We supply a large maker of ready-built foam aircraft. They want a new micro digital servo for the control surfaces, fitted at their plant and sold as a spare: 200,000 a year. They reopen the contract every year and expect us to build faster each time, so keep turning over and hand-fitting to a minimum.

It drops from above into their tray: opening 25 by 11.9 mm, two 2.8 mm mounting holes 30 mm apart on the centre line. There's 19 mm below the tray's top face, with free space for the lead past one end, and 19 mm above that face for everything. Servos stand side by side, so keep the case within 13 mm across up there too. Under 20 g with leads. The lead must unplug at the servo, survive a 10 N tug and fit the usual three-way 2.54 mm receiver header. Give it at least 45 mm of wire, and add an extension with at least 130 mm.

Supply is 5 to 9 V from the receiver, 9 W at most; the signal is a 1 to 2 ms pulse every 20 ms, for 120° of swing. On 6 V I want 60° in 0.12 s unloaded and 0.15 N·m at stall. The pushrod pulls 5 N in flight and needs 18 mm of travel, with smaller throws to choose from; its wire end is 1 mm thick. Their other micro servo arms must fit too: 24-tooth spline, 3.9 mm over the teeth. Free play at the arm stays under 2°. A bad landing puts 0.28 N·m on the arm, and nothing may strip. It must also survive a surface jammed for a few seconds, or a signal that drives it too far. Expect dust and grass, but no ducking.

The designer's answer:

**What the arm asks of the train**

The 18 mm of travel over 120° needs a radius of 18 / (2 sin 60°) = 10.4 mm. I put the outer pushrod hole at 12.4 mm, which gives 21.5 mm. Flight load there is 5 N × 12.4 mm = 0.062 N·m. The landing knock is the case that sizes the metal: 0.28 N·m / 12.4 mm = 23 N at that hole, and 51 N at the innermost one, 5.5 mm out.

The motor has to fit a case that passes an 11.9 mm opening. A round 10 mm can with 0.2 mm of room each side would leave (11.6 − 10.4) / 2 = 0.6 mm walls. A can of 10 mm with flats 8 mm apart leaves 1.6 mm. Such a motor, 12 mm long, gives 20,700 rpm on 6 V and 1.5 mN·m at 0.9 A.

At 60° in 0.12 s the output turns at 83 rpm, so the ratio may be 248 at most. With 0.85 A at stall on 6 V the motor gives 1.42 mN·m. At 88% a stage over four stages, 60% gets through, so 0.15 N·m needs a ratio of at least 176. I aim for 200.

**Four stages on two axes**

Three stages lose less and could do with 155:1, or 5.4:1 each, so 7-tooth pinions and 38-tooth wheels. At module 0.3, the finest hob we have, those wheels are 11.7 mm over the tips. The side-by-side limit leaves 11 mm inside 1 mm walls. Four stages keep the largest wheel to 9.6 mm.

The tooth counts are 7:31, 8:30, 9:29 and 8:30, together 200.7:1. Each pair adds up to 38 teeth, and each wheel gives up the profile shift that its pinion gains. All four meshes therefore run at 5.7 mm centres, and the wheels stack on two axes: a 1 mm pin and the output axis. The motor stands 5.7 mm beyond the pin.

**Which teeth can be brass**

The knock puts 0.28 / 0.0045 = 62 N on the output wheel's teeth. With a form factor of about 0.27, the roots see 62 / (2.4 × 0.3 × 0.27) = 320 MPa. Plastic is far out, and free-cutting brass yields near 300 MPa, so the output gear is 42CrMo4 as sold, about 30 HRC. Wheel C sees 17 N on a 1.2 mm face, about 180 MPa, and can be brass, as can wheels A and B.

The pinions in these wheels are steel. Each one's foot is turned down to a stub that keeps its teeth as a serration, pressed 0.03 mm tight into the softer wheel. At this volume all gears but the bought motor's pinion are turned from bar and hobbed.

**Holding the output shaft straight**

The output gear runs in a 4 × 7 × 2 mm ball bearing in the turret. Letting the potentiometer hold the lower end would save a bearing, but the knock puts up to 55 N there: 51 × 6.2 / 10.1 = 31 N from the pushrod and about 24 N from the teeth. Instead a 1.48 mm shaft, pressed into the output gear, runs in a sintered bush about 10 mm lower. Gear B turns freely on that shaft. The 55 N bends it to 55 × 4.95 / 0.318 = 860 MPa at the gear, so it must be hardened: soft 420 stainless yields near 350 MPa, and the model gives no hardness yet.

Below the bush the shaft turns the potentiometer directly, by a D that is tight all round. The controller thus reads the arm's own angle, with no gear between.

A 1 mm pin in the output gear's hub meets two faces in the turret, 180° apart. A wild signal can't drive the wiper off its 210° track. The pin's inner end lies on a flat of the shaft and keys it.

**Three shells, not two halves**

A case split lengthwise would cut every bearing and pin seat in two. I stack three shells in PA6-GF30 instead, so that each seat is a whole bore. In the middle case, one mould half forms the seats of motor, bush and gear pin, which hold the lower ends of the gear axes.

Moulding suits 200,000 a year and asks for 0.6° of draft, walls of about 1 mm and seats that open along the pull. Stepped joints at both seams help to keep grass and dust out. Four 1.2 × 20 mm screws run up the corners and form their threads in the top case; their heads lie in notches of the base.

**A plug that fits between the screws**

A 2.54 mm three-way plug is over 7 mm wide, and the screw columns of the middle case leave 5.8 mm between them. So the servo end uses a 1.5 mm pitch socket, 6 mm wide, let 0.1 mm into the columns at each side. The receiver plug goes on the other end of the lead.

The small contacts bear 1 A, which sets the current limit: 0.93 A. A limit on the mean alone would let the pulses of a stall on 9 V reach 1.28 A, or 11.5 W, so a fast comparator on the board ends each pulse at 0.93 A. At 9 V that is 8.4 W. The limit also caps the torque at 1.55 mN·m × 200.7 × 0.6 = 0.187 N·m. On 9 V it costs some of that, much of it if the pulses are far apart.

A soft TPE collar, moulded over the plug's rear and the wires, takes the tug and is squeezed into a seat in the end wall.

The board lies under the motor, with room on the underside for its chips, which aren't drawn. Motor, potentiometer and socket solder straight into it, so there are no wires inside. Two pegs of the middle case take the push of plugging.

**Building it from one side**

The top case lies upside down in a nest. Bearing and gear pin are pressed in, then the output gear drops into the bearing, and gears C, B and A onto their shafts. The middle case with its bush follows, then motor, potentiometer, board, bottom cover and screws, all from the same side. The servo is turned over once, for label, arm and arm screw.

Two steps still need care: the motor's pinion is turned into mesh before the can is glued, and the potentiometer centres on the shaft before it is glued. For service, the lead unplugs and the arm comes off with one screw. The soldered, glued inside is not meant for repair.

**Check against the brief**

- Tray: met with the lead unplugged. The body is 24 × 11.6 mm, with 2.8 mm holes 30 mm apart. With the lead in, its collar stands 3 mm past the end wall, so that end must enter first, tilted; to be tried in the tray.
- Height: met, 16.9 mm below the tray's top face and 16.5 mm above it, over the arm screw's head.
- Width above the tray: met, 11.6 mm.
- Mass: met by calculation, about 17 g; the board's chips, which aren't drawn, add a little.
- Supply: 5 to 9 V is met, but the motor has no margin above 9 V. The 9 W isn't shown yet: the pulses of a stall take 0.93 A × 9 V = 8.4 W, to which the electronics' 10 mA add 0.1 W. The scatter of shunt and comparator must stay within the 6% left, and has to be worked out.
- Signal and swing: 120° fits within the 180° between stops. The pulse reading rests on firmware; to be tested.
- Speed on 6 V: 60° in 0.10 s at the motor's free speed. Whether the other 0.02 s covers gear drag and the run-up from rest has to be calculated and measured.
- Stall on 6 V: met by calculation, 0.17 N·m.
- Pushrod: met, but for the motor's heat under the 5 N, and for the 5 N on 9 V, to be tested with the pulse limit. It gets 21.5 mm of travel, three smaller throws and 1.2 mm holes for the 1 mm wire. The 5 N takes a third of the torque limit, so about 0.31 A; the heat of that over a whole flight must be worked out before release.
- Knock of 0.28 N·m: the tooth roots hold by estimate; the 1.48 mm shaft still needs its hardness set; ball bearing, press fits, stop faces and the arm's spline and innermost hole are to be tested.
- Free play: about 0.8° from the teeth and 1.3° with the bores' play, an estimate to be measured.
- Other arms: to be tested. The spline is rolled with a knurl, so its 24 teeth must be counted on first pieces.
- Jam: to be tested. After 2 s the firmware cuts the current to a third, but on 9 V that is still 0.31 A × 9 V = 2.8 W, which would overheat the motor in a jam of minutes. After 5 s it therefore switches the motor off until the signal leads away from the jam, and retries only in short bursts. A heating test must confirm the 5 s and set the time between bursts, during which the surface isn't held; the buyer must still be asked whether that will do in flight.
- Signal that drives it too far: the stops catch it; to be tested at full speed.
- Lead: it unplugs, ends in a three-way 2.54 mm receiver plug, and has about 54 mm of bare wire, with 153 mm on the extension: met. The 10 N tug is to be tested: no latch holds the plug, only friction on its contacts and on 0.6 mm of collar. If it slips out, the collar needs a catch.
- Dust and grass: to be tested. Joints are stepped along most of their length and the arm's hub covers the shaft hole, but there is no seal.
- Fast build at 200,000 a year: to be timed. The servo is turned over once, and some sub-assemblies as they go in; three glued joints, the soldering and each servo's run from stop to stop are left.

The weakest link in production is the first mesh. The motor's nose has up to 0.0425 mm of play to each side in its seat, the gear pin's foot 0.02 mm and gear A's bore 0.01 mm. If the motor's seat could wander within a 0.1 mm zone, the centres would close by up to √(0.05² + 0.0425² + 0.02² + 0.01²) = 0.069 mm, and a few servos in a thousand would bind. Thinner teeth on wheel A would help little: the flanks bind once the centres close by 0.045 / (2 tan 20°) = 0.062 mm, but the wheel's tips meet the pinion's roots at 0.25 × 0.3 = 0.075 mm.

I therefore hold the seat within a 0.05 mm zone. The same sum then gives 0.054 mm, and leaves √(0.062² − 0.054²) = 0.03 mm for teeth that run out of true. Up to one servo in a thousand may still bind, so each must be run from stop to stop before it ships. The mould has to be corrected on first pieces to keep that zone, so the seat belongs in the first-article check.

design.py (build123d, millimetres) builds the pieces and their assembly, and ends with product, the parts list, where each made piece names the folder of its shop programs. Its other words: bodies: what moves as one, the first standing still; joins: how the copies of a body hold; joints: a tree, each at 0 in the pose drawn; stops: copies that meet at the end of a range; couples: gears, screws, belts and cables; cables: drawn only; order: each copy with the way it comes from, and how far; show: about six seconds of the product at work; beside: lies by the product; yearly: how many are made in a year; spec: the ratings, loads, sizes and flows of such a product; drives: what moves each axis; tools: tool points with their payload; tolerances: datums, sizes and fits that matter, by piece. Part 1 of 2:

FILE: design.py
"""Micro digital servo with metal gears, its removable lead and its extension."""

import functools
import math

from build123d import *


# Case. z = 0 is its base; y runs from the label end to the turret end.
LENGTH, WIDTH, CORNER_R, EDGE_R, FOOT_R, DRAFT = 24, 11.6, 1.2, 0.2, 0.25, 0.6
LOW_SEAM, TOP_SEAM, LABEL_DECK, TURRET_TOP = 5.9, 16.9, 23, 27.1
TAB_SPAN, TAB_T, TAB_R = 35.2, 1.4, 1.6
TAB_HOLE, TAB_PITCH = 2.8, 30  # for two mounting screws beside an airframe opening of 25 x 11.9, which the plugged-in end enters first
TURRET_R, LOBE_Y, LOBE_R, LOBE_BLEND, FLAT_BLEND = 6, 0.5, 2.85, 0.8, 3
LABEL_W, LABEL_L, LABEL_R, LABEL_T, LABEL_Y = 9.4, 8, 1.4, 0.2, -7.1
COLUMN, NOTCH_H = 2.75, 0.8  # each corner holds a screw, whose head lies in a notch of the base
WALL, FLOOR_T, ROOF_T, GEAR_DECK, DECK_T = 1, 0.8, 1.3, 16.5, 1.1  # walls, floor, the roof under the label, the gear deck's top and thickness
LEAD_IN, EDGE_BREAK = 0.3, 0.15  # chamfers, the second where the wall bears no more
PLAY, SHELL_PLAY, RIM_PLAY, CLEAR = 0.05, 0.08, 0.02, 0.15  # in a pilot, at the lower seam, at the upper seam, round what mustn't touch
RIM_W, RIM_H, RIM_GAP, LIP_W, LIP_H, LIP_L = 0.8, 0.6, 7, 0.4, 0.5, 17  # stepped joints between the shells
SCREW_D, SCREW_L, SCREW_HEAD, SCREW_HOLE, SCREW_PILOT = 1.2, 20, (2.2, 0.7), 1.3, 0.95
SCREW_INSET, LONG_COLUMN = 1.45, 2.9  # the middle case's columns are thicker, so that they fill round their long core pins
SCREW_GRID = (WIDTH - 2 * SCREW_INSET, LENGTH - 2 * SCREW_INSET, 2, 2)

# Gear train, 200.7 : 1: three hobbed brass wheels pressed onto steel pinions, and a steel output gear.
MODULE, PRESSURE_ANGLE = 0.3, 20  # the finest hob, so the first stages are as coarse as the last
# Rows from the motor on: teeth of the pinion, teeth of the wheel, and the profile shift that the pinion gains and the wheel gives up
STAGES = [(7, 31, 0.55), (8, 30, 0.5), (9, 29, 0.5), (8, 30, 0.5)]
PINION_ADDENDUM = 0.85  # the pinions' tips are cut back to a land of 0.07 or more
PINION_THINNER, WHEEL_THINNER = 0.005, 0.04  # backlash for the scatter of moulded centres; with the bores' play, 1.3 deg at the arm
FACES, WHEEL_GAP = (0.8, 0.8, 1.2, 2.4), 0.3  # wheels A, B, C and the output wheel
RUNNING, END_PLAY, WHEEL_CLEAR = 0.02, 0.05, 0.25  # in a pinion's bore, at each end of a gear, from wheel A to the gear deck
STUB_TIGHT, STUB_BREAK, TOOTH_BREAK = 0.03, 0.1, 0.2  # a pinion's stub in its wheel, the lead-in of both, the chamfer on its free end
A_Z, B_Z, C_Z, OUT_Z = (GEAR_DECK + WHEEL_CLEAR + WHEEL_GAP * k + sum(FACES[:k]) for k in range(4))
PIN_D, PIN_L, PIN_Z, PIN_CEILING = 1, 10, 15.55, 23.5  # ISO 8734 pin of gears A and C
PIN_ROOM = 0.3  # beyond the free ends of gear pin and stop pin, which are sold up to 0.25 over length
PIN_GRIP, PIN_SEAT = PIN_D - 0.01, PIN_D + 0.01  # pressed into the top case; its foot slips into the gear deck
PINION_Z, PINION_L, PINION_BORE = 16.4, 1.5, 0.985  # motor pinion, 0.015 tight on its shaft
THRUST_D = 2.4
STUB_BAND = "h7"  # the stubs of pinions B and C, so that the loosest still carries its wheel's torque
PIN_BAND, DECK_BAND, SEAT_BAND = 0.03, 0.035, 0.04  # plus or minus: the pin's holes, the seats of bush and motor, the bearing's seat
MOTOR_ZONE = 0.05  # position of the motor's seat, which sets the first mesh

# Three upright axes in a row; all four meshes share one centre distance.
OUT_Y, CENTRES = 6, MODULE * sum(STAGES[0][:2]) / 2
PIN_Y = OUT_Y - CENTRES
MOTOR_Y = PIN_Y - CENTRES

# Output: it runs in a ball bearing above its wheel, and with the sensor shaft in a bush below gear B.
BEARING_BORE, BEARING_D, BEARING_W, BEARING_Z, RING_D = 4, 7, 2, 24.6, 4.8  # MR74 ball bearing
SEAT_D, JOURNAL_D, SHAFT_HOLE = BEARING_D - 0.04, BEARING_BORE - 0.01, 5.8  # tight in the case, sliding on the shaft
BUSH_BORE, BUSH_D, BUSH_L, BUSH_TIGHT, BUSH_BOSS, BUSH_FLOOR = 1.5, 4, 2, 0.04, 6.2, 0.8  # ISO 2795 sintered bush, pressed into the gear deck
BUSH_Z = GEAR_DECK - BUSH_L
STEM_D, STEM_L, STEM_Z, STEM_TIGHT = BUSH_BORE - RUNNING, 12.5, 11.65, 0.02  # sensor shaft, pressed into the output gear
STEM_FLAT, FLAT_L = 0.45, 2.1  # a flat at each end, 0.45 from the axis: one turns the potentiometer, the stop pin keys the other
GEAR_HUB_D, GEAR_HUB_TOP = 6.4, BEARING_Z - 0.2  # the output gear's hub holds the stop pin
STOP_D, STOP_L, STOP_Z, STOP_TIGHT, STOP_GAP, TRAVEL = 1, 4, 23.5, 0.02, 0.2, 180  # ISO 8734 stop pin, and the room over the output wheel
STOP_R = STEM_FLAT + STOP_L
SPLINE_TEETH, SPLINE_D, SPLINE_ROOT, SPLINE_Z, SHAFT_TOP = 24, 3.9, 3.44, 27.3, 30.8  # micro servo spline, rolled with a straight knurl pitched for its blank
SPLINE_PLAY, SPLINE_CREST = 0.02, 3.6  # in the arm, and the bore over its teeth
ARM_SCREW_D, ARM_SCREW_L, ARM_SCREW_HEAD = 2, 5, (3, 1)
TAP_DRILL, TAP_DEPTH, DRILL_DEPTH = 1.6, 4.2, 4.9

# Arm
ARM_TOP, ARM_ANGLE, HUB_D, HUB_H, BLADE_T = 32.4, 4, 7.3, 4.9, 1.2
BLADE_ROOT, TIP_X, TIP_R, BLADE_BLEND = 3, 13, 1.85, 3
LINK_HOLE, LINK_FIRST, LINK_PITCH, LINK_COUNT = 1.2, 5.5, 2.3, 4
REACH = LINK_FIRST + (LINK_COUNT - 1) * LINK_PITCH

# Motor, potentiometer, board and socket
MOTOR_D, MOTOR_FLATS, MOTOR_L, MOTOR_CAP, MOTOR_NOSE, MOTOR_SHAFT = 10, 8, 12, 1.6, (3.8, 0.8), 1
MOTOR_GAP = 0.3  # between the motor's cap and the board, for the scatter of the motor's length
MOTOR_EDGE = 0.4  # radius of the can's front edge and of its pocket's floor
MOTOR_RIB_R, MOTOR_RIB_L, MOTOR_RIB_PITCH = 0.4, 4, 4  # ribs that clock the motor by its flats
POT_D, POT_H, POT_TAIL, POT_PLAY = 9, 3, (7, 4.4), 0.1
POT_SHAFT, POT_TIGHT = 3.6, 0.025  # its hollow shaft grips the sensor shaft's round and flat alike
DECK_UNDER = GEAR_DECK - DECK_T
POT_TOP = BUSH_Z - BUSH_FLOOR
POT_Z = POT_TOP - POT_H
BOARD_TOP = DECK_UNDER - MOTOR_L - MOTOR_GAP
BOARD_L, BOARD_W, BOARD_T, BOARD_TONGUE = 18.1, 9.2, 0.8, (5.7, 1.75)  # between the screw columns, with tongues under motor and socket
BOARD_Z, TAIL = BOARD_TOP - BOARD_T, 0.7  # leads stand TAIL below the board
LEDGE, LEDGE_GAP = 0.7, 0.1  # ledges of the cover back the board's corners
POST_X, POST_Y, POST = 3.55, 0.1, (2.1, 1.2)  # two posts of the middle case carry the board
PEG_HOLE, PEG_TIGHT, PEG_L = 1, 0.1, 1.8  # their eight-sided pegs enter it before the leads do, crush at the corners, and take the push on the plug
PEGS = [(x, POST_Y) for x in (-3.2, 3.2)]
PIP_X, PIP_H, PIP_BITE = 4.3, 0.25, 0.04  # crush pips of the cover press it against the posts
SOCKET_W, SOCKET_L, SOCKET_H, MINI_PITCH = 6, 6, 3.7, 1.5  # JST ZH, side entry
SOCKET_PIN_Y, SOCKET_PLAY = 1.3, 0.1  # its pins from its back, and its room between the screw columns
SEAT_Y, SEAT_TIGHT = 11.4, 0.1  # the lead's collar is squeezed into a seat in the end wall, outside the screws
SOCKET_MOUTH = SEAT_Y - CLEAR
MOTOR_TAGS = [(x, MOTOR_Y - 4.1) for x in (-1.6, 1.6)]
POT_LEGS = [(x, OUT_Y - 3.9) for x in (-2.5, 0, 2.5)]
SOCKET_PINS = [(k * MINI_PITCH, SOCKET_MOUTH - SOCKET_L + SOCKET_PIN_Y) for k in (-1, 0, 1)]
LEAD_T, TAG_W, LEG_W = 0.25, 0.8, 0.7
TAG_HOLE, LEG_HOLE, PIN_HOLE = 1.1, 1.1, 0.8

# Plugs. Each has x along its wires, toward its nose, and z = 0 in the plane of its contacts.
PITCH, PLUG_L, PLUG_W, NOSE_H, GRIP_L, PLUG_BEVEL = 2.54, 13, 7.1, 2.2, 4.5, 0.45  # JR receiver plug, for a header of 0.64 square pins
GRIP_STEP, SIDE_STEP = 0.3, 0.1  # the grip stands proud of the nose on top and at each side
CAVITY, CONTACT_X, CONTACT_L, CONTACT_W = 1.4, 2, 10, 1.2
SHROUD_X, SHROUD_L, SHROUD_W, SHROUD_H, HOUSING_H = 4.4, 16.8, 9.1, 3.6, 2.4
GROOVE_X, GROOVE_L, GROOVE_DEPTH = 6.1, 3.7, 0.2  # across a plug's underside; its front half is twice as deep
MINI_L, MINI_W, MINI_H, MINI_SEAT, EAR_L, EAR_SPAN, EAR_H = 3.5, 4.7, 2.2, 1.1, 1.4, 5.7, 1.1  # JST ZH plug
COLLAR_W, COLLAR_H, COLLAR_T, COLLAR_R, BOSS_W, BOSS_H, BOSS_L = 7.3, 4.2, 1.9, 0.5, 4.4, 2.6, 1.7
MINI_CONTACT_W = 1
WIRE, EXTENSION_WIRE, FAN = 0.9, 0.8, 0.3  # over the insulation, and the slope at which the outer wires spread toward a plug

UP = (Align.CENTER, Align.CENTER, Align.MIN)
DOWN = (Align.CENTER, Align.CENTER, Align.MAX)
ALONG = (Align.MIN, Align.CENTER, Align.CENTER)
LEAN = math.tan(math.radians(DRAFT))


def level(z):
    return Plane.XY.offset(z)


def drafted(plan, start, end):
    """A plan drawn from one height to another, narrowing by the draft."""
    way = (0, 0, end - start)
    with BuildPart() as body:
        extrude(level(start) * plan, abs(end - start), dir=way)
        draft([face for face in body.faces() if abs(face.normal_at().Z) < 0.5], Plane((0, 0, start), z_dir=way), DRAFT)
    return body.part


def teeth(count, shift, thinner, addendum=1):
    """Involute teeth with rounded roots, the first on +x."""
    alpha, pitch = math.radians(PRESSURE_ANGLE), MODULE * count / 2
    base, tip, root = pitch * math.cos(alpha), pitch + MODULE * (shift + addendum), pitch + MODULE * (shift - 1.25)
    foot = max(base, root + 0.4 * MODULE)

    def flank(r, side, turn=0):
        roll = math.acos(min(1, base / r))
        half = (math.pi / 2 + 2 * shift * math.tan(alpha)) / count - thinner / 2 / pitch + math.tan(alpha) - alpha - math.tan(roll) + roll
        return Vector(r, 0).rotate(Axis.Z, side * math.degrees(half) + turn)

    step, radii = 360 / count, [foot + (tip - foot) * (k / 4) ** 1.5 for k in range(5)]
    edges = [Edge.make_spline([flank(r, side) for r in radii]) for side in (-1, 1)]
    edges.append(Edge.make_three_point_arc(flank(tip, -1), (tip, 0), flank(tip, 1)))
    edges.append(Edge.make_three_point_arc(flank(foot, 1), Vector(root, 0).rotate(Axis.Z, step / 2), flank(foot, -1, step)))
    return Face(Wire([edge.rotate(Axis.Z, k * step) for k in range(count) for edge in edges]))


def pinion(stage):
    count, _, shift = STAGES[stage]
    return teeth(count, shift, PINION_THINNER, PINION_ADDENDUM)


def wheel(stage):
    _, count, shift = STAGES[stage]
    return teeth(count, -shift, WHEEL_THINNER)


def pinion_r(stage):
    count, _, shift = STAGES[stage]
    return MODULE * (count / 2 + shift + PINION_ADDENDUM)


def wheel_r(stage):
    _, count, shift = STAGES[stage]
    return MODULE * (count / 2 - shift + 1)


def spline(play=0):
    """The spline's section: vee teeth with a land on each crest."""
    step = 360 / SPLINE_TEETH
    corners = ((SPLINE_ROOT, -step / 2), (SPLINE_D, -step / 15), (SPLINE_D, step / 15))
    with BuildSketch() as section:
        Polygon(*[Vector((d + play) / 2, 0).rotate(Axis.Z, k * step + turn) for k in range(SPLINE_TEETH) for d, turn in corners], align=None)
    return section.sketch


def lead_in(d, z, way, size=LEAD_IN):
    """The chamfer at the mouth of a hole at height z that runs up (way = 1) or down (-1)."""
    return Solid.make_cone(d / 2 + size, d / 2, size, Plane((0, 0, z), z_dir=(0, 0, way)))


def tooth_chamfer(r, z, size):
    """The ring that a chamfer takes off the upper ends of teeth of tip radius r, so that they slide into mesh."""
    with BuildPart() as ring:
        with BuildSketch(Plane.XZ):
            Polygon((r - size, z), (r + size, z - 2 * size), (r + size, z), align=None)
        revolve(axis=Axis.Z)
    return ring.part


def screw_hole(length):
    return Solid.make_cone(SCREW_HOLE / 2 + length * LEAN, SCREW_HOLE / 2, length)


def cross_recess(top, span, depth):
    with BuildPart() as recess:
        with BuildSketch(Plane.XZ):
            Polygon((-span / 2, top), (-span / 6, top - depth), (span / 6, top - depth), (span / 2, top), align=None)
        wing = extrude(amount=span / 8, both=True)
        add(wing.rotate(Axis.Z, 90))
        with Locations((0, 0, top)):
            Cone(span / 8, span / 3, depth, align=DOWN)
    return recess.part


# ---------------------------------------------------------------- case
def case_plan(length=LENGTH, corner=CORNER_R):
    with BuildSketch() as plan:
        RectangleRounded(WIDTH, length, corner)
    return plan.sketch


def room_plan(column=COLUMN):
    """The room inside each shell: the walls' inner line, round the four screw columns."""
    with BuildSketch() as plan:
        Rectangle(WIDTH - 2 * WALL, LENGTH - 2 * column)
        Rectangle(WIDTH - 2 * column, LENGTH - 2 * WALL)
        fillet(plan.vertices().sort_by_distance((0, 0, 0))[:4], 1)
        fillet([v for v in plan.vertices() if abs(abs(v.X) - WIDTH / 2 + WALL) < 0.01 or abs(abs(v.Y) - LENGTH / 2 + WALL) < 0.01], 0.4)
    return plan.sketch


def room(mouth, floor, column=COLUMN):
    """A shell's hollow, from its open end to its rounded floor"""
    with BuildPart() as hollow:
        add(drafted(room_plan(column), mouth, floor))
        fillet(hollow.edges().group_by(Axis.Z)[-1 if floor > mouth else 0], WALL / 4)
    return hollow.part


def turret():
    """The round turret and its lobe, flush with the sides and the end of the case."""
    base = LABEL_DECK - 1
    side, end = (size / 2 - (base - TOP_SEAM) * LEAN for size in (WIDTH, LENGTH))
    lobe, hub, apart = Vector(0, LOBE_Y), Vector(0, OUT_Y), OUT_Y - LOBE_Y
    along = ((LOBE_R + LOBE_BLEND) ** 2 - (TURRET_R + LOBE_BLEND) ** 2 + apart**2) / (2 * apart)
    blend = lobe + Vector(math.sqrt((LOBE_R + LOBE_BLEND) ** 2 - along**2), along)
    waist = [centre + (blend - centre).normalized() * r for centre, r in ((lobe, LOBE_R), (hub, TURRET_R))]
    flat, end_flat = (math.sqrt(TURRET_R**2 - reach**2) for reach in (side, end - OUT_Y))
    with BuildPart() as body:
        with BuildSketch(level(base)) as plan:
            with BuildLine():
                RadiusArc((0, LOBE_Y - LOBE_R), waist[0], -LOBE_R)
                RadiusArc(*waist, LOBE_BLEND)
                RadiusArc(waist[1], (side, OUT_Y - flat), -TURRET_R)
                Line((side, OUT_Y - flat), (side, OUT_Y + flat))
                RadiusArc((side, OUT_Y + flat), (end_flat, end), -TURRET_R)
                Line((end_flat, end), (0, end))
                mirror(about=Plane.YZ)
            make_face()
            fillet([v for v in plan.vertices() if v.Y > OUT_Y - flat - 0.01 and abs(v.X) > 0.01], FLAT_BLEND)
        extrude(amount=TURRET_TOP - base, dir=(0, 0, 1), taper=DRAFT)
        fillet(body.edges().group_by(Axis.Z)[-1], EDGE_R)
    return body.part


def foot_blend(body, z, length, corner):
    """The fillet round the foot of a body that rises from the deck at z; it ends at the deck's rounded edge."""
    with BuildPart() as blend:
        with Locations((0, 0, z)):
            Box(2 * WIDTH, 2 * TAB_SPAN, 2 * WALL, align=DOWN)
        add(body)
        deck = blend.faces().filter_by(Plane.XY).filter_by_position(Axis.Z, z - 0.01, z + 0.01)[0]
        fillet(deck.inner_wires()[0].edges(), FOOT_R)
        inset = EDGE_R + (z - TOP_SEAM) * LEAN + 0.02
        with BuildSketch(level(z - EDGE_R)):
            RectangleRounded(WIDTH - 2 * inset, length - 2 * inset, corner - inset)
        extrude(amount=EDGE_R + 2 * FOOT_R, mode=Mode.INTERSECT)
    return blend.part


@functools.cache
def top_skin():
    with BuildPart() as skin:
        for length, corner, height in ((TAB_SPAN, TAB_R, TAB_T), (LENGTH, CORNER_R, LABEL_DECK - TOP_SEAM)):
            add(drafted(case_plan(length, corner), TOP_SEAM, TOP_SEAM + height))
            fillet(skin.edges().group_by(Axis.Z)[-1], EDGE_R)
        add(turret())
        add(foot_blend(drafted(case_plan(), TOP_SEAM, LABEL_DECK), TOP_SEAM + TAB_T, TAB_SPAN, TAB_R))
        add(foot_blend(turret(), LABEL_DECK, LENGTH, CORNER_R))
        with Locations((0, 0, TOP_SEAM)), GridLocations(0, TAB_PITCH, 1, 2):
            Cylinder(TAB_HOLE / 2, TAB_T, align=UP, mode=Mode.SUBTRACT)
        with BuildSketch(level(LABEL_DECK)), Locations((0, LABEL_Y)):
            RectangleRounded(LABEL_W + 0.2, LABEL_L + 0.2, LABEL_R + 0.1)
        extrude(amount=-LABEL_T, mode=Mode.SUBTRACT)
    return skin.part


def make_top_case():
    stop_z = OUT_Z + FACES[3] + STOP_GAP
    with BuildPart() as case:
        add(top_skin())
        add(room(TOP_SEAM, LABEL_DECK - LABEL_T - ROOF_T), mode=Mode.SUBTRACT)
        for y, stage, end in ((PIN_Y, 0, B_Z + FACES[1]), (OUT_Y, 3, stop_z)):  # rooms for wheel A, and for wheel B and the output wheel
            with BuildSketch(level(TOP_SEAM)), Locations((0, y)):
                Circle(wheel_r(stage) + CLEAR + (end - TOP_SEAM) * LEAN)
            extrude(amount=end - TOP_SEAM, taper=DRAFT, mode=Mode.SUBTRACT)
        with BuildSketch(level(stop_z)):  # the stop pin sweeps half a turn between two faces
            with Locations((0, OUT_Y)):
                Circle(STOP_R + PIN_ROOM)
            split(bisect_by=Plane((0, OUT_Y - STOP_D / 2, 0), z_dir=(0, 1, 0)))
            with Locations((0, OUT_Y)):
                Circle(BEARING_D / 2 + PLAY)
        extrude(amount=BEARING_Z - stop_z, mode=Mode.SUBTRACT)
        with Locations((0, OUT_Y, stop_z)):
            add(lead_in(BEARING_D + 2 * PLAY, 0, 1, EDGE_BREAK), mode=Mode.SUBTRACT)
        with BuildSketch(level(C_Z + FACES[2])), Locations((0, PIN_Y + 0.7)):  # room for pinion C
            across = 2 * (pinion_r(3) + CLEAR + (PIN_CEILING - C_Z - FACES[2]) * LEAN)
            SlotOverall(across + 1.4, across, rotation=90)
        extrude(amount=PIN_CEILING - C_Z - FACES[2], taper=DRAFT, mode=Mode.SUBTRACT)
        with Locations((0, OUT_Y, BEARING_Z)):  # bearing seat under a lip; the shaft's shoulder shuts the bearing in
            Cylinder(SEAT_D / 2, BEARING_W, align=UP, mode=Mode.SUBTRACT)
            Cylinder(SHAFT_HOLE / 2, TURRET_TOP - BEARING_Z, align=UP, mode=Mode.SUBTRACT)
            add(lead_in(SEAT_D, 0, 1, PLAY), mode=Mode.SUBTRACT)
        with Locations((0, PIN_Y, PIN_CEILING)):  # the pin is pressed to the floor of its hole
            Cylinder(PIN_GRIP / 2, PIN_Z + PIN_L - PIN_CEILING, align=UP, mode=Mode.SUBTRACT)
            add(lead_in(PIN_GRIP, 0, 1), mode=Mode.SUBTRACT)
        with Locations((0, 0, TOP_SEAM)), GridLocations(*SCREW_GRID):
            Cylinder(SCREW_PILOT / 2, NOTCH_H + SCREW_L + 0.8 - TOP_SEAM, align=UP, mode=Mode.SUBTRACT)
            add(lead_in(SCREW_PILOT, 0, 1), mode=Mode.SUBTRACT)
    return case.part


def motor_plan(play=0):
    with BuildSketch() as plan:
        Circle(MOTOR_D / 2 + play)
        Rectangle(MOTOR_FLATS + 2 * play, 2 * MOTOR_D, mode=Mode.INTERSECT)
    return plan.sketch


def pot_plan(play=0):
    with BuildSketch() as plan:
        Circle(POT_D / 2 + play)
        Rectangle(POT_TAIL[0] + 2 * play, POT_TAIL[1] + play, align=(Align.CENTER, Align.MAX))
    return plan.sketch


def lip_plan(play=0):
    """The lips of the bottom cover, on the inner half of three walls."""
    with BuildSketch() as plan:
        with GridLocations(WIDTH - 2 * WALL + LIP_W, 0, 2, 1):
            Rectangle(LIP_W + 2 * play, LIP_L + 2 * play)
        with Locations((0, WALL - LENGTH / 2 - LIP_W / 2)):
            Rectangle(WIDTH - 2 * COLUMN - 1.2 + 2 * play, LIP_W + 2 * play)
    return plan.sketch


def collar_seat():
    """The socket's window and the seat of the lead's collar, shared by the middle case and the bottom cover"""
    with BuildPart() as seat:
        with BuildSketch(level(BOARD_TOP + SOCKET_H / 2)), Locations((0, SEAT_Y)):
            Rectangle(COLLAR_W, COLLAR_T, align=(Align.CENTER, Align.MIN))
            Rectangle(SOCKET_W + 2 * SOCKET_PLAY, COLUMN, align=(Align.CENTER, Align.MAX))
        extrude(amount=(COLLAR_H - SEAT_TIGHT) / 2, both=True)
    return seat.part


@functools.cache
def middle_skin():
    thrust_z = A_Z - END_PLAY
    with BuildPart() as skin:
        add(drafted(case_plan(), LOW_SEAM, TOP_SEAM))
        with Locations((0, 0, TOP_SEAM)), GridLocations(*SCREW_GRID):  # each screw hole is cored half way from either end
            add(screw_hole((TOP_SEAM - LOW_SEAM) / 2).rotate(Axis.X, 180), mode=Mode.SUBTRACT)
        with BuildSketch(level(TOP_SEAM)):  # rim that locates the top case
            add(offset(room_plan(), -RIM_PLAY, mode=Mode.PRIVATE))
        extrude(amount=RIM_H)
        chamfer(skin.edges().group_by(Axis.Z)[-1], LEAD_IN)
        with BuildSketch(level(TOP_SEAM)), Locations((0, PIN_Y)):
            Rectangle(WIDTH, RIM_GAP)
        extrude(amount=RIM_H, mode=Mode.SUBTRACT)
        with BuildSketch(level(GEAR_DECK)):  # the gear deck lies a step below the seam
            add(offset(room_plan(), -RIM_PLAY - RIM_W, mode=Mode.PRIVATE))
            with Locations((0, PIN_Y)):
                Circle(wheel_r(0) + CLEAR + PLAY)
        extrude(amount=TOP_SEAM + RIM_H - GEAR_DECK, mode=Mode.SUBTRACT)
        with BuildSketch(level(GEAR_DECK)):  # a horseshoe, clear of wheel A, bears gear B
            with Locations((0, OUT_Y)):
                Circle(BUSH_BOSS / 2)
                Circle(BUSH_D / 2 + LEAD_IN, mode=Mode.SUBTRACT)
            split(bisect_by=Plane((0, PIN_Y + wheel_r(0), 0), z_dir=(0, 1, 0)))
        extrude(amount=B_Z - 2 * END_PLAY - GEAR_DECK)
        with Locations((0, MOTOR_Y, GEAR_DECK)):  # one mould half forms the seats of motor, bush and pin
            Cylinder((MOTOR_NOSE[0] + PLAY) / 2, DECK_T - LEAD_IN, align=DOWN, mode=Mode.SUBTRACT)
        with Locations((0, OUT_Y, GEAR_DECK)):
            Cylinder((BUSH_D - BUSH_TIGHT) / 2, BUSH_L, align=DOWN, mode=Mode.SUBTRACT)
            add(lead_in(BUSH_D - BUSH_TIGHT, 0, -1), mode=Mode.SUBTRACT)
        with Locations((0, PIN_Y, thrust_z)):
            Cylinder(THRUST_D / 2, thrust_z - GEAR_DECK, align=DOWN)
            add(lead_in(PIN_SEAT, 0, -1, EDGE_BREAK), mode=Mode.SUBTRACT)
        with BuildPart(mode=Mode.SUBTRACT) as foot:  # the hole for the pin's foot goes down into the wall between motor and potentiometer
            with Locations((0, PIN_Y, thrust_z)):
                Cylinder(PIN_SEAT / 2, thrust_z - PIN_Z + PIN_ROOM, align=DOWN)
            chamfer(foot.edges().group_by(Axis.Z)[0], EDGE_BREAK)
    return skin.part


def make_middle_case():
    mouth, bulkhead = LOW_SEAM + LIP_H + 0.6, OUT_Y - POT_TAIL[1] - 2 * CLEAR
    with BuildPart() as case:
        add(middle_skin())
        with BuildSketch(mode=Mode.PRIVATE) as motor_end, Locations((0, bulkhead)):  # the motor is walled in nearly to the seam
            Rectangle(2 * WIDTH, LENGTH, align=(Align.CENTER, Align.MAX))
        add(room(LOW_SEAM, POT_Z, LONG_COLUMN) - drafted(motor_end.sketch, POT_Z, mouth), mode=Mode.SUBTRACT)
        with BuildPart(mode=Mode.SUBTRACT) as pocket:  # motor's pocket
            add(drafted(Pos(0, MOTOR_Y) * motor_plan(CLEAR + PLAY), mouth, DECK_UNDER))
            fillet(pocket.edges().group_by(Axis.Z)[-1], MOTOR_EDGE)
        with BuildPart(mode=Mode.SUBTRACT):  # the pocket's lead-in runs out at the screw columns
            for z, play in ((mouth, CLEAR + PLAY + LEAD_IN), (mouth + 2 * LEAD_IN, CLEAR + PLAY - LEAD_IN)):
                with BuildSketch(level(z)), Locations((0, MOTOR_Y)):
                    add(motor_plan(play))
            loft()
            add(room(LOW_SEAM, POT_Z, LONG_COLUMN), mode=Mode.INTERSECT)
        with Locations((0, MOTOR_Y, DECK_UNDER)):
            add(lead_in(MOTOR_NOSE[0] + PLAY, 0, 1), mode=Mode.SUBTRACT)
            with GridLocations(MOTOR_FLATS + 2 * MOTOR_RIB_R, MOTOR_RIB_PITCH, 2, 2):
                Cylinder(MOTOR_RIB_R, MOTOR_RIB_L, align=DOWN)
                with Locations((0, 0, -MOTOR_RIB_L)):
                    Cone(MOTOR_RIB_R / 4, MOTOR_RIB_R, 1, align=DOWN)
        with BuildPart(mode=Mode.SUBTRACT):  # the potentiometer's pocket; it lies against the boss of the bush
            add(drafted(Pos(0, OUT_Y) * pot_plan(POT_PLAY), POT_Z, DECK_UNDER))
            with Locations((0, OUT_Y, POT_TOP)):
                Cylinder(BUSH_BOSS / 2, DECK_UNDER - POT_TOP, align=UP, mode=Mode.SUBTRACT)
                Cylinder(BUSH_BORE / 2 + LEAD_IN, BUSH_FLOOR, align=UP)
        with BuildSketch(mode=Mode.PRIVATE) as post:
            RectangleRounded(*POST, LEAD_IN)
        for x in (-POST_X, POST_X):
            add(drafted(Pos(x, POST_Y) * post.sketch, mouth, BOARD_TOP))
        with BuildSketch(level(BOARD_TOP)), Locations(PEGS):
            RegularPolygon((PEG_HOLE + PEG_TIGHT) / 2, 8)
        extrude(amount=-PEG_L)
        chamfer(case.edges().group_by(Axis.Z)[0], LEAD_IN)
        with Locations((0, 0, LOW_SEAM)), GridLocations(*SCREW_GRID):
            add(screw_hole((TOP_SEAM - LOW_SEAM) / 2), mode=Mode.SUBTRACT)
        extrude(level(LOW_SEAM) * lip_plan(SHELL_PLAY), LIP_H + SHELL_PLAY, mode=Mode.SUBTRACT)
        add(collar_seat(), mode=Mode.SUBTRACT)
    return case.part


@functools.cache
def bottom_skin():
    with BuildPart() as skin:
        add(drafted(case_plan(), LOW_SEAM, NOTCH_H))
        fillet(skin.edges().group_by(Axis.Z)[0], EDGE_R)
        with BuildPart() as base:
            add(drafted(case_plan(), LOW_SEAM, 0))
            fillet(base.edges().group_by(Axis.Z)[0], 2 * EDGE_R)
            with BuildSketch(), GridLocations(WIDTH, LENGTH, 2, 2):
                RectangleRounded(2 * COLUMN, 2 * COLUMN, COLUMN / 2)
            extrude(amount=LOW_SEAM, mode=Mode.SUBTRACT)
    return skin.part


def make_bottom_cover():
    pip_z = BOARD_Z + PIP_BITE - PIP_H
    with BuildPart() as cover:
        add(bottom_skin())
        add(room(LOW_SEAM, FLOOR_T), mode=Mode.SUBTRACT)
        with BuildSketch(level(FLOOR_T)):
            with GridLocations(WIDTH - COLUMN - LEDGE - 0.3, LENGTH - COLUMN - LEDGE - 0.3, 2, 2):
                RectangleRounded(COLUMN + LEDGE - 0.3, COLUMN + LEDGE - 0.3, CORNER_R)
        extrude(amount=BOARD_Z - LEDGE_GAP - FLOOR_T)
        with BuildSketch(level(FLOOR_T)), Locations((0, POST_Y)), GridLocations(2 * PIP_X + LEDGE, 0, 2, 1):
            RectangleRounded(2 * LEDGE, WALL, LEAD_IN)
        extrude(amount=pip_z - FLOOR_T)
        with Locations((0, POST_Y, pip_z)), GridLocations(2 * PIP_X, 0, 2, 1):
            Cone(0.3, 0.15, PIP_H, align=UP)
        extrude(level(LOW_SEAM) * lip_plan(), LIP_H)
        chamfer(cover.edges().group_by(Axis.Z)[-1], EDGE_BREAK)
        with Locations((0, 0, LOW_SEAM)), GridLocations(*SCREW_GRID):
            add(screw_hole(LOW_SEAM - NOTCH_H).rotate(Axis.X, 180), mode=Mode.SUBTRACT)
        add(collar_seat(), mode=Mode.SUBTRACT)
    return cover.part


def make_label():
    with BuildPart() as label:
        with BuildSketch():
            RectangleRounded(LABEL_W, LABEL_L, LABEL_R)
        extrude(amount=LABEL_T)
    return label.part


def make_case_screw():
    head, high = SCREW_HEAD
    with BuildPart() as screw:
        Cylinder(head / 2, high, align=UP)
        fillet(screw.edges().group_by(Axis.Z)[-1], 0.3)
        Cylinder(SCREW_D / 2, SCREW_L, align=DOWN)
        chamfer(screw.edges().group_by(Axis.Z)[0], 0.2)
        add(cross_recess(high, 1.4, 0.5), mode=Mode.SUBTRACT)
    return screw.part


# ---------------------------------------------------------------- gears
# Gears A, B and C: a wheel, and the next stage's pinion standing in it. z = 0 is the wheel's underside.
GEAR_BORES = {"A": PIN_D + RUNNING, "B": BUSH_BORE, "C": PIN_D + RUNNING}
GEAR_HEIGHTS = {"A": C_Z - END_PLAY - A_Z, "B": OUT_Z - END_PLAY - B_Z, "C": PIN_CEILING - END_PLAY - C_Z}
GEAR_STAGES = {"A": 0, "B": 1, "C": 2}
WHEEL_BORES = {name: MODULE * STAGES[stage + 1][0] for name, stage in GEAR_STAGES.items()}  # the pinion's pitch circle


def gear_wheel(name):
    stage, bore = GEAR_STAGES[name], WHEEL_BORES[name]
    with BuildPart() as gear:
        extrude(wheel(stage), FACES[stage], dir=(0, 0, 1))
        Hole(bore / 2)
        add(lead_in(bore, FACES[stage], -1, STUB_BREAK), mode=Mode.SUBTRACT)
    return gear.part


def gear_pinion(name):
    """Its foot is turned down to a stub, on which the teeth stay as a serration that bites into the wheel."""
    stage, bore, height = GEAR_STAGES[name], GEAR_BORES[name], GEAR_HEIGHTS[name]
    with BuildPart() as gear:
        Cylinder((WHEEL_BORES[name] + STUB_TIGHT) / 2, height, align=UP)
        chamfer(gear.edges().group_by(Axis.Z)[0], STUB_BREAK)
        with Locations((0, 0, FACES[stage])):
            Cylinder(wheel_r(stage), height, align=UP)
        extrude(pinion(stage + 1), height, dir=(0, 0, 1), mode=Mode.INTERSECT)
        add(tooth_chamfer(pinion_r(stage + 1), height, TOOTH_BREAK), mode=Mode.SUBTRACT)
        Hole(bore / 2)
        add(lead_in(bore, height, -1, EDGE_BREAK), mode=Mode.SUBTRACT)
    return gear.part


def make_wheel_a():
    return gear_wheel("A")


def make_wheel_b():
    return gear_wheel("B")


def make_wheel_c():
    return gear_wheel("C")


def make_pinion_a():
    return gear_pinion("A")


def make_pinion_b():
    return gear_pinion("B")


def make_pinion_c():
    return gear_pinion("C")


def make_motor_pinion():
    with BuildPart() as gear:
        extrude(pinion(0), PINION_L, dir=(0, 0, 1))
        add(tooth_chamfer(pinion_r(0), PINION_L, LEAD_IN), mode=Mode.SUBTRACT)
        Cylinder(PINION_BORE / 2, PINION_L, align=UP, mode=Mode.SUBTRACT)
    return gear.part


def make_output_gear():
    """Wheel, hub, bearing journal and spline in one piece; z = 0 is the wheel's underside."""
    journal, top = SPLINE_Z - OUT_Z, SHAFT_TOP - OUT_Z
    with BuildPart() as gear:
        Cylinder(JOURNAL_D / 2, journal, align=UP)
        chamfer(gear.edges().group_by(Axis.Z)[-1], EDGE_BREAK)
        extrude(level(BEARING_Z - OUT_Z) * spline(), SHAFT_TOP - BEARING_Z, dir=(0, 0, 1))
        add(tooth_chamfer(SPLINE_D / 2, top, LEAD_IN), mode=Mode.SUBTRACT)
        Cylinder(RING_D / 2, BEARING_Z - OUT_Z, align=UP)
        Cylinder(GEAR_HUB_D / 2, GEAR_HUB_TOP - OUT_Z, align=UP)
        extrude(wheel(3), FACES[3], dir=(0, 0, 1))
        Hole((STEM_D - STEM_TIGHT) / 2)
        add(lead_in(STEM_D - STEM_TIGHT, 0, 1, EDGE_BREAK), mode=Mode.SUBTRACT)
        with Locations((0, 0, top)):
            Cylinder(ARM_SCREW_D / 2, TAP_DEPTH, align=DOWN, mode=Mode.SUBTRACT)
            Cylinder(TAP_DRILL / 2, DRILL_DEPTH, align=DOWN, mode=Mode.SUBTRACT)
            add(lead_in(ARM_SCREW_D, 0, -1, 0.1), mode=Mode.SUBTRACT)
        with Locations(Location((0, 0, STOP_Z - OUT_Z), (90, 0, 0))):
            Hole((STOP_D - STOP_TIGHT) / 2)
    return gear.part


def make_sensor_shaft():
    """It is the same either way up."""
    with BuildPart() as shaft:
        Cylinder(STEM_D / 2, STEM_L, align=UP)
        chamfer(shaft.edges().filter_by(GeomType.CIRCLE), TOOTH_BREAK)
        with Locations((0, STEM_FLAT, 0), (0, STEM_FLAT, STEM_L)):
            Box(2 * STEM_D, STEM_D, 2 * FLAT_L, align=(Align.CENTER, Align.MIN, Align.CENTER), mode=Mode.SUBTRACT)
    return shaft.part


def dowel(d, length):
    with BuildPart() as pin:
        Cylinder(d / 2, length, align=UP)
        chamfer(pin.edges().filter_by(GeomType.CIRCLE), EDGE_BREAK)
    return pin.part


def make_gear_pin():
    return dowel(PIN_D, PIN_L)


def make_stop_pin():
    return dowel(STOP_D, STOP_L)


def make_bush():
    with BuildPart() as bush:
        Cylinder(BUSH_D / 2, BUSH_L, align=UP)
        Hole(BUSH_BORE / 2)
        chamfer(bush.edges().filter_by(GeomType.CIRCLE), EDGE_BREAK)
    return bush.part


def make_bearing_inner():
    with BuildPart() as ring:
        Cylinder(RING_D / 2, BEARING_W, align=UP)
        Hole(BEARING_BORE / 2)
        chamfer(ring.edges().filter_by(GeomType.CIRCLE).sort_by(SortBy.RADIUS)[:2], 0.1)
    return ring.part


def make_bearing_outer():
    with BuildPart() as ring:
        Cylinder(BEARING_D / 2, BEARING_W, align=UP)
        chamfer(ring.edges().filter_by(GeomType.CIRCLE), 0.1)
        with Locations((0, 0, 0), (0, 0, BEARING_W)):
            Cylinder(BEARING_D / 2 - 0.45, 0.4, mode=Mode.SUBTRACT)
        Hole(RING_D / 2 + 0.02)
    return ring.part


# ---------------------------------------------------------------- arm
@functools.cache
def arm_skin():
    """z = 0 is the arm's top face."""
    slope = math.asin((BLADE_ROOT - TIP_R) / TIP_X)
    side = Vector(math.sin(slope), math.cos(slope))
    tip = Vector(TIP_X, 0) + side * TIP_R
    neck = side * BLADE_ROOT + Vector(side.Y, -side.X) * math.sqrt((HUB_D / 2) ** 2 - BLADE_ROOT**2)
    with BuildPart() as arm:
        with BuildSketch() as plan:
            with BuildLine():
                ThreePointArc(neck, (-HUB_D / 2, 0), (neck.X, -neck.Y))
                ThreePointArc(tip, (TIP_X + TIP_R, 0), (tip.X, -tip.Y))
                Line(neck, tip)
                Line((neck.X, -neck.Y), (tip.X, -tip.Y))
            make_face()
            fillet(plan.vertices().sort_by(Axis.X)[:2], BLADE_BLEND)
        extrude(amount=BLADE_T, dir=(0, 0, -1))
        fillet(arm.edges().group_by(Axis.Z)[-1], EDGE_R)
        with Locations((0, 0, -BLADE_T)):
            Cone(HUB_D / 2 - 0.05, HUB_D / 2, HUB_H - BLADE_T, align=DOWN)
        fillet(arm.edges().group_by(Axis.Z)[0], EDGE_R)
    return arm.part


def make_arm():
    socket = SHAFT_TOP - ARM_TOP
    with BuildPart() as arm:
        add(arm_skin())
        with Locations([(LINK_FIRST + k * LINK_PITCH, 0, 0) for k in range(LINK_COUNT)]):
            Hole(LINK_HOLE / 2)
        Hole(ARM_SCREW_D / 2 + 0.1)
        with BuildSketch(level(socket)):  # snug on the spline's flanks
            add(spline(SPLINE_PLAY))
            Circle(SPLINE_CREST / 2)
        extrude(amount=-HUB_H - socket, mode=Mode.SUBTRACT)
        with Locations((0, 0, -HUB_H)):
            Cone(BEARING_BORE / 2 + LEAD_IN, BEARING_BORE / 2 - 0.5, 0.5 + LEAD_IN, align=UP, mode=Mode.SUBTRACT)
    return arm.part


def make_arm_screw():
    head, high = ARM_SCREW_HEAD
    with BuildPart() as screw:
        Cylinder(head / 2, high, align=UP)
        fillet(screw.edges().group_by(Axis.Z)[-1], 0.5)
        Cylinder(ARM_SCREW_D / 2, ARM_SCREW_L, align=DOWN)
        chamfer(screw.edges().group_by(Axis.Z)[0], 0.2)
        add(cross_recess(high, 2, 0.8), mode=Mode.SUBTRACT)
    return screw.part


# ---------------------------------------------------------------- motor, potentiometer, board
def make_motor_can():
    """z = 0 is the motor's front face."""
    with BuildPart() as can:
        extrude(motor_plan(), MOTOR_L - MOTOR_CAP, dir=(0, 0, -1))
        fillet(can.edges().filter_by(Axis.Z), 1)
        fillet(can.edges().group_by(Axis.Z)[-1], MOTOR_EDGE)
        Cylinder(MOTOR_NOSE[0] / 2, MOTOR_NOSE[1], align=UP)
        chamfer(can.edges().group_by(Axis.Z)[-1], 0.1)
        with GridLocations(0, 6.6, 1, 2):
            Cylinder(0.6, 0.5, align=DOWN, mode=Mode.SUBTRACT)
        Hole(MOTOR_SHAFT / 2 + 0.02)
    return can.part


def make_motor_cap():
    with BuildPart() as cap:
        extrude(level(-MOTOR_L) * motor_plan(), MOTOR_CAP)
        fillet(cap.edges().filter_by(Axis.Z), 1)
        with Locations((0, 0, MOTOR_CAP - MOTOR_L)):
            Cylinder(MOTOR_SHAFT / 2 + 0.02, 1.1, align=DOWN, mode=Mode.SUBTRACT)
    return cap.part


def make_motor_shaft():
    with BuildPart() as shaft:
        with Locations((0, 0, 0.55 - MOTOR_L)):
            Cylinder(MOTOR_SHAFT / 2, PINION_Z + PINION_L - DECK_UNDER + MOTOR_L - 0.55, align=UP)
        chamfer(shaft.edges().group_by(Axis.Z)[-1], 0.1)
    return shaft.part


def blade(width, top):
    """A flat lead from a height above the board down to its point; z = 0 is the board's top."""
    with BuildPart() as lead:
        with Locations((0, 0, top)):
            Box(width, LEAD_T, top + BOARD_T + TAIL, align=DOWN)
        chamfer(lead.edges().filter_by(Axis.Y).group_by(Axis.Z)[0], (width - LEAD_T) / 2)
    return lead.part


def make_motor_tag():
    with BuildPart() as tag:
        add(blade(TAG_W, MOTOR_GAP), rotation=(0, 0, 90))
    return tag.part


def make_pot_body():
    """z = 0 is the face that lies against the boss of the bush."""
    with BuildPart() as body:
        extrude(pot_plan(), POT_H, dir=(0, 0, -1))
        chamfer(body.edges().group_by(Axis.Z)[-1], 0.5)
        Hole(POT_SHAFT / 2 + 0.02)
    return body.part


def make_pot_shaft():
    """The hollow shaft that carries the wiper; its D is tight on the sensor shaft all round, so that it has no play."""
    with BuildPart() as shaft:
        with BuildSketch(level(-CLEAR)):
            Circle((STEM_D - POT_TIGHT) / 2)
            split(bisect_by=Plane((0, STEM_FLAT - POT_TIGHT / 2, 0), z_dir=(0, -1, 0)))
        bore = extrude(amount=-POT_H, mode=Mode.PRIVATE)
        with Locations((0, 0, -CLEAR)):
            Cylinder(POT_SHAFT / 2, POT_H - 2 * CLEAR, align=DOWN)
        add(bore, mode=Mode.SUBTRACT)
        chamfer(shaft.faces().sort_by(Axis.Z)[-1].inner_wires()[0].edges(), LEAD_IN)
    return shaft.part


def make_pot_leg():
    with BuildPart() as leg:
        add(blade(LEG_W, 2 * MOTOR_GAP))
        with Locations((0, 0, POT_Z - BOARD_TOP)):
            Box(1.3, LEAD_T, POT_Z - BOARD_TOP - 2 * MOTOR_GAP, align=DOWN)
    return leg.part


def board_plan():
    with BuildSketch() as plan:
        Rectangle(BOARD_W, BOARD_L)
        Rectangle(BOARD_TONGUE[0], BOARD_L + 2 * BOARD_TONGUE[1])
        fillet(plan.vertices(), 0.6)
    return plan.sketch


def make_board():
    with BuildPart() as board:
        extrude(board_plan(), BOARD_T)
        for places, d in ((MOTOR_TAGS, TAG_HOLE), (POT_LEGS, LEG_HOLE), (SOCKET_PINS, PIN_HOLE), (PEGS, PEG_HOLE)):
            with Locations(places):
                Hole(d / 2)
    return board.part

def make_socket():
    """Its mouth lies at y = 0, its foot on z = 0."""
    with BuildPart() as socket:
        Box(SOCKET_W, SOCKET_L, SOCKET_H, align=(Align.CENTER, Align.MAX, Align.MIN))
        with Locations((0, 0, SOCKET_H / 2)):
            Box(MINI_W + 0.1, 2 * MINI_L, MINI_H + 0.1, mode=Mode.SUBTRACT)
            chamfer(socket.faces().sort_by(Axis.Y)[-1].inner_wires()[0].edges(), LEAD_IN)
            Box(SOCKET_W, 2 * EAR_L, EAR_H + 0.1, mode=Mode.SUBTRACT)  # slots for the plug's ears
        with Locations((0, -MINI_L / 2, SOCKET_H / 2 + MINI_H / 2)):  # keyway for the plug's rib
            Box(0.8, MINI_L, 0.7, mode=Mode.SUBTRACT)
        with Locations([(x, y - SOCKET_MOUTH, 0) for x, y in SOCKET_PINS]):
            add(make_socket_pin(), mode=Mode.SUBTRACT)
    return socket.part


def make_socket_pin():
    with BuildPart() as pin:
        with BuildSketch(Plane.YZ), Locations((-0.22, SOCKET_H / 2 + 0.22)):
            Rectangle(0.44, SOCKET_H / 2 + 0.22 + BOARD_T + TAIL, align=(Align.MIN, Align.MAX))
            Rectangle(SOCKET_L - SOCKET_PIN_Y - 1.1, 0.44, align=(Align.MIN, Align.MAX))
        extrude(amount=0.22, both=True)
    return pin.part


# ---------------------------------------------------------------- plugs
def plug_nose(play=0):
    """The section of a receiver plug's nose; two bevels key it."""
    with BuildSketch() as section:
        Rectangle(PLUG_W - 2 * SIDE_STEP + 2 * play, NOSE_H + 2 * play)
        chamfer(section.vertices().group_by(Axis.Y)[-1], PLUG_BEVEL)
    return section.sketch


def make_plug():
    with BuildPart() as plug:
        with Locations((0, 0, GRIP_STEP / 2)):
            Box(GRIP_L, PLUG_W, NOSE_H + GRIP_STEP, align=ALONG)
        extrude(Plane.YZ * plug_nose(), PLUG_L)
        chamfer(plug.edges().group_by(Axis.X)[-1], EDGE_BREAK)
        with GridLocations(0, PITCH, 1, 3):
            Box(CONTACT_X + CONTACT_L, CAVITY, CONTACT_W, align=ALONG, mode=Mode.SUBTRACT)
            Box(PLUG_L, 0.9, 0.9, align=ALONG, mode=Mode.SUBTRACT)
            with Locations(Location((PLUG_L, 0, 0), (0, 90, 0))):
                Cone(0.4, 0.7, 0.4, align=DOWN, mode=Mode.SUBTRACT)
            with Locations((GROOVE_X + GROOVE_L, 0, 0)):  # windows in front of the contacts' latches
                Box(GROOVE_L / 2, CAVITY, NOSE_H, align=(Align.MAX, Align.CENTER, Align.MAX), mode=Mode.SUBTRACT)
        with Locations((GROOVE_X + GROOVE_L, 0, -NOSE_H / 2)):  # the stepped groove in which a shroud catches
            for length, depth in ((GROOVE_L, GROOVE_DEPTH), (GROOVE_L / 2, 2 * GROOVE_DEPTH)):
                Box(length, PLUG_W, depth, align=(Align.MAX, Align.CENTER, Align.MIN), mode=Mode.SUBTRACT)
        with BuildSketch(level(NOSE_H / 2 + GRIP_STEP)):  # gate mark
            with Locations((1.8, 0)):
                SlotOverall(3.2, 0.4)
            with Locations((3.3, 0)):
                Circle(0.45)
        extrude(amount=-0.2, mode=Mode.SUBTRACT)
    return plug.part


def crimp_contact(length, width):
    """A box spring behind which the wire is crimped."""
    with BuildPart() as contact:
        Box(length, 0.8 * width, 0.8 * width, align=ALONG)
        with Locations((length / 2, 0, 0)):
            Box(length / 2, width, width, align=ALONG)
    return contact.part


def make_plug_contact():
    with BuildPart() as contact:
        add(crimp_contact(CONTACT_L, CONTACT_W))
        with Locations((CONTACT_L, 0, 0)):
            Box(CONTACT_L - 1, 0.7, 0.7, mode=Mode.SUBTRACT)
    return contact.part


def make_pin_contact():
    with BuildPart() as contact:
        add(crimp_contact(CONTACT_L, CONTACT_W))
        Box(PLUG_L - CONTACT_X + 5.5, 0.64, 0.64, align=ALONG)
        chamfer(contact.edges().group_by(Axis.X)[-1], 0.2)
    return contact.part


def make_pin_housing():
    with BuildPart() as housing:
        Box(PLUG_L, PLUG_W, HOUSING_H, align=ALONG)
        with GridLocations(0, PITCH, 1, 3):
            Box(CONTACT_X + CONTACT_L, CAVITY, CONTACT_W, align=ALONG, mode=Mode.SUBTRACT)
            Box(PLUG_L, 0.9, 0.9, align=ALONG, mode=Mode.SUBTRACT)
        with Locations((GROOVE_X, 0, -HOUSING_H / 2)):
            Box(GROOVE_L, PLUG_W, 2 * GROOVE_DEPTH, align=ALONG, mode=Mode.SUBTRACT)
    return housing.part


def make_shroud():
    with BuildPart() as shroud:
        with Locations((SHROUD_X, 0, 0)):
            Box(SHROUD_L, SHROUD_W, SHROUD_H, align=ALONG)
        fillet(shroud.edges().filter_by(Axis.X), 0.4)
        Box(PLUG_L, PLUG_W, HOUSING_H, align=ALONG, mode=Mode.SUBTRACT)
        extrude(Plane.YZ.offset(PLUG_L) * plug_nose(PLAY), SHROUD_L, mode=Mode.SUBTRACT)
        with Locations((GROOVE_X, 0, -HOUSING_H / 2)):  # the catch in the housing's groove
            Box(GROOVE_L, PLUG_W / 2, 2 * GROOVE_DEPTH, align=ALONG)
    return shroud.part


def mini_rear():
    """The part of the miniature plug that lies in the collar; x = 0 is the collar's front face."""
    with BuildPart() as rear:
        with BuildSketch(Plane.YZ):
            Rectangle(MINI_W, MINI_H)
            Rectangle(EAR_SPAN, EAR_H)
        extrude(amount=-MINI_SEAT)
    return rear.part


def make_mini_plug():
    with BuildPart() as plug:
        Box(MINI_L, MINI_W, MINI_H, align=ALONG)
        chamfer(plug.edges().group_by(Axis.X)[-1], EDGE_BREAK)
        Box(EAR_L, EAR_SPAN, EAR_H, align=ALONG)
        add(mini_rear())
        with Locations((-MINI_SEAT, 0, 0)), GridLocations(0, MINI_PITCH, 1, 3):
            Box(MINI_SEAT + MINI_L - 0.5, MINI_CONTACT_W, MINI_CONTACT_W, align=ALONG, mode=Mode.SUBTRACT)
            Box(MINI_SEAT + MINI_L, 0.6, 0.6, align=ALONG, mode=Mode.SUBTRACT)
        with Locations((0.9, 0, -MINI_H / 2)):  # key rib
            Box(MINI_L - 1.2, 0.7, 0.5, align=ALONG)
    return plug.part


def make_mini_contact():
    length = MINI_SEAT + MINI_L - 1
    with BuildPart() as contact:
        add(crimp_contact(length, MINI_CONTACT_W))
        with Locations((length, 0, 0)):
            Box(length, 0.5, 0.5, mode=Mode.SUBTRACT)
    return contact.part


def collar_skin():
    with BuildPart() as collar:
        with BuildSketch(Plane.YZ):
            RectangleRounded(COLLAR_W, COLLAR_H, COLLAR_R)
        extrude(amount=-COLLAR_T)
        fillet(collar.edges().group_by(Axis.X)[0], 0.4)
        with BuildSketch(Plane.YZ.offset(-COLLAR_T)):
            RectangleRounded(BOSS_W, BOSS_H, BOSS_H / 3)
        extrude(amount=-BOSS_L)
        fillet(collar.edges().group_by(Axis.X)[0], 0.5)
    return collar.part


def ribbon_end():
    """The three wires, where they close up behind the miniature plug"""
    with BuildPart() as wires:
        for x, pitch in ((-MINI_SEAT, MINI_PITCH), (-COLLAR_T - BOSS_L, WIRE)):
            with BuildSketch(Plane.YZ.offset(x)):
                SlotOverall(2 * pitch + WIRE, WIRE)
        loft()
    return wires.part


def make_collar():
    """Moulded over the plug's rear and the wires, so that a pull on the lead doesn't reach the crimps."""
    with BuildPart() as collar:
        add(collar_skin())
        add(mini_rear(), mode=Mode.SUBTRACT)
        add(ribbon_end(), mode=Mode.SUBTRACT)
    return collar.part


# ---------------------------------------------------------------- places
def meshed(stage, wheel_turn, toward):
    """The turn of a stage's pinion that lays its teeth in its wheel's gaps; toward is the way from wheel to pinion."""
    small, large, _ = STAGES[stage]
    return (toward + 180 - (180 - (toward - wheel_turn) * large) / small) % 360


C_TURN = meshed(3, ARM_ANGLE, -90)
B_TURN = meshed(2, C_TURN, 90)
A_TURN = meshed(1, B_TURN, -90)
MOTOR_TURN = meshed(0, A_TURN, -90)


def lying(x, y, z, heading, roll, pitch=0):
    return Pos(x, y, z) * Rot(Z=heading) * Rot(Y=pitch) * Rot(X=roll)


LEAD_PLUG, LEAD_COLLAR = lying(46.9, 16.7, 3.08, 74, 39), lying(42, -40.4, 3.95, -86, -30, -9)
EXTENSION_PLUG, EXTENSION_PINS = lying(26, -40.4, 2.2, -96, 19), lying(22.8, -25.3, 4.33, -129, -45)
# Rows along a ribbon: its middle wire, and the angle by which its brown edge is raised.
LEAD_RUN = [(41.3, -32.2, 3, 50), (40.7, -25.2, 2.4, 55), (40.5, -12.4, 2, 55), (41.9, -1.1, 2, 60), (44.4, 8.3, 2.4, 60)]
EXTENSION_RUN = [
    (26, -18.6, 4.7, 65), (29.9, -10.9, 5, 70), (31.9, -1.7, 4.5, 85), (31.1, 9.5, 3.3, 85), (28.2, 20.6, 2.4, 95), (22.8, 30.3, 1.9, 105),
    (16.3, 34.6, 1.7, 105), (9.4, 34.3, 1.7, 85), (10.2, 27.4, 1.7, 70), (15.8, 21.2, 1.7, 90), (21.3, 12.2, 1.7, 95), (26.6, 1.6, 1.7, 95),
    (28.9, -6.3, 1.7, 85), (29, -14.5, 1.6, 60), (27.8, -25.5, 1.5, 45), (26.9, -32.6, 1.8, 35),
]
CORES = {1: "#6b4636 plastic", 0: "#d8261c plastic", -1: "#f08a12 plastic"}  # ground, plus, signal


def at_plug(place, x, y, way, slope=0):
    start = (place * Pos(x, y)).position
    return ["case", list(start), list(((place * Pos(x + way, y + way * slope)).position - start))]


def in_cavity(place, side, way):
    """A wire between a housing's mouth and its crimp; the outer two lean on their cavities' inner walls."""
    return [at_plug(place, 0, side * (PITCH - (CAVITY - WIRE) / 2), way, side * FAN), at_plug(place, CONTACT_X, side * PITCH, way)][::way]


def along_ribbon(rows, aside):
    points = []
    for k, (*middle, raised) in enumerate(rows):
        way = (Vector(rows[min(k + 1, len(rows) - 1)][:3]) - Vector(rows[max(k - 1, 0)][:3])).normalized()
        across = Vector(0, 0, 1).cross(way).normalized().rotate(Axis((0, 0, 0), way), raised)
        points.append(["case", list(Vector(middle) + across * aside), list(way)])
    return points


def ribbons():
    cables = []
    for core, finish in CORES.items():
        mini = [at_plug(LEAD_COLLAR, 0.5 - MINI_SEAT, -core * MINI_PITCH, -1), at_plug(LEAD_COLLAR, -COLLAR_T - BOSS_L, -core * WIRE, -1)]
        pins = in_cavity(EXTENSION_PINS, -core, -1)
        for d, start, run, end in ((WIRE, mini, LEAD_RUN, LEAD_PLUG), (EXTENSION_WIRE, pins, EXTENSION_RUN, EXTENSION_PLUG)):
            cables.append({"d": d, "finish": finish, "through": start + along_ribbon(run, core * d) + in_cavity(end, core, 1)})
    return cables


if __name__ == "__main__":
    screw, tag, leg, socket_pin = make_case_screw(), make_motor_tag(), make_pot_leg(), make_socket_pin()
    plug, contact, pin_contact, mini_contact = make_plug(), make_plug_contact(), make_pin_contact(), make_mini_contact()
    assembly = Compound(children=[
        Location() * make_middle_case(),  # Middle case-1
        Location() * make_top_case(),  # Top case-1
        Location() * make_bottom_cover(),  # Bottom cover-1
        Pos(0, LABEL_Y, LABEL_DECK - LABEL_T) * make_label(),  # Label-1
        *[Pos(0, 0, NOTCH_H) * place * Rot(X=180) * screw for place in GridLocations(*SCREW_GRID)],  # Case screw
        Pos(0, MOTOR_Y, DECK_UNDER) * make_motor_can(),  # Motor can-1
        Pos(0, MOTOR_Y, DECK_UNDER) * make_motor_cap(),  # Motor cap-1
        Pos(0, MOTOR_Y, DECK_UNDER) * make_motor_shaft(),  # Motor shaft-1
        *[Pos(x, y, BOARD_TOP) * tag for x, y in MOTOR_TAGS],  # Motor tag
        Pos(0, OUT_Y, POT_TOP) * make_pot_body(),  # Potentiometer-1
        Pos(0, OUT_Y, POT_TOP) * Rot(Z=ARM_ANGLE) * make_pot_shaft(),  # Potentiometer shaft-1
        *[Pos(x, y, BOARD_TOP) * leg for x, y in POT_LEGS],  # Potentiometer leg
        Pos(0, 0, BOARD_Z) * make_board(),  # Board-1
        Pos(0, SOCKET_MOUTH, BOARD_TOP) * make_socket(),  # Socket-1
        *[Pos(x, y, BOARD_TOP) * socket_pin for x, y in SOCKET_PINS],  # Socket pin
        Pos(0, PIN_Y, PIN_Z) * make_gear_pin(),  # Gear pin-1
        Pos(0, MOTOR_Y, PINION_Z) * Rot(Z=MOTOR_TURN) * make_motor_pinion(),  # Motor pinion-1
        Pos(0, PIN_Y, A_Z) * Rot(Z=A_TURN) * make_wheel_a(),  # Wheel A-1
        Pos(0, PIN_Y, A_Z) * Rot(Z=A_TURN) * make_pinion_a(),  # Pinion A-1
        Pos(0, OUT_Y, B_Z) * Rot(Z=B_TURN) * make_wheel_b(),  # Wheel B-1
        Pos(0, OUT_Y, B_Z) * Rot(Z=B_TURN) * make_pinion_b(),  # Pinion B-1
        Pos(0, PIN_Y, C_Z) * Rot(Z=C_TURN) * make_wheel_c(),  # Wheel C-1
        Pos(0, PIN_Y, C_Z) * Rot(Z=C_TURN) * make_pinion_c(),  # Pinion C-1
        Pos(0, OUT_Y, OUT_Z) * Rot(Z=ARM_ANGLE) * make_output_gear(),  # Output gear-1
        Pos(0, OUT_Y, STEM_Z) * Rot(Z=ARM_ANGLE) * make_sensor_shaft(),  # Sensor shaft-1
        Pos(0, OUT_Y, STOP_Z) * Rot(Z=ARM_ANGLE) * Pos(0, STEM_FLAT) * Rot(X=-90) * make_stop_pin(),  # Stop pin-1
        Pos(0, OUT_Y, BUSH_Z) * make_bush(),  # Bush-1
        Pos(0, OUT_Y, BEARING_Z) * make_bearing_inner(),  # Bearing inner ring-1
        Pos(0, OUT_Y, BEARING_Z) * make_bearing_outer(),  # Bearing outer ring-1
        Pos(0, OUT_Y, ARM_TOP) * Rot(Z=ARM_ANGLE) * make_arm(),  # Arm-1
        Pos(0, OUT_Y, ARM_TOP) * make_arm_screw(),  # Arm screw-1
        *[place * plug for place in (LEAD_PLUG, EXTENSION_PLUG)],  # Receiver plug
        *[place * Pos(CONTACT_X, k * PITCH) * contact for place in (LEAD_PLUG, EXTENSION_PLUG) for k in CORES],  # Plug contact
        LEAD_COLLAR * make_collar(),  # Collar-1
        LEAD_COLLAR * make_mini_plug(),  # Miniature plug-1
        *[LEAD_COLLAR * Pos(0.5 - MINI_SEAT, k * MINI_PITCH) * mini_contact for k in CORES],  # Miniature contact
        EXTENSION_PINS * make_pin_housing(),  # Pin housing-1
        *[EXTENSION_PINS * Pos(CONTACT_X, k * PITCH) * pin_contact for k in CORES],  # Pin contact
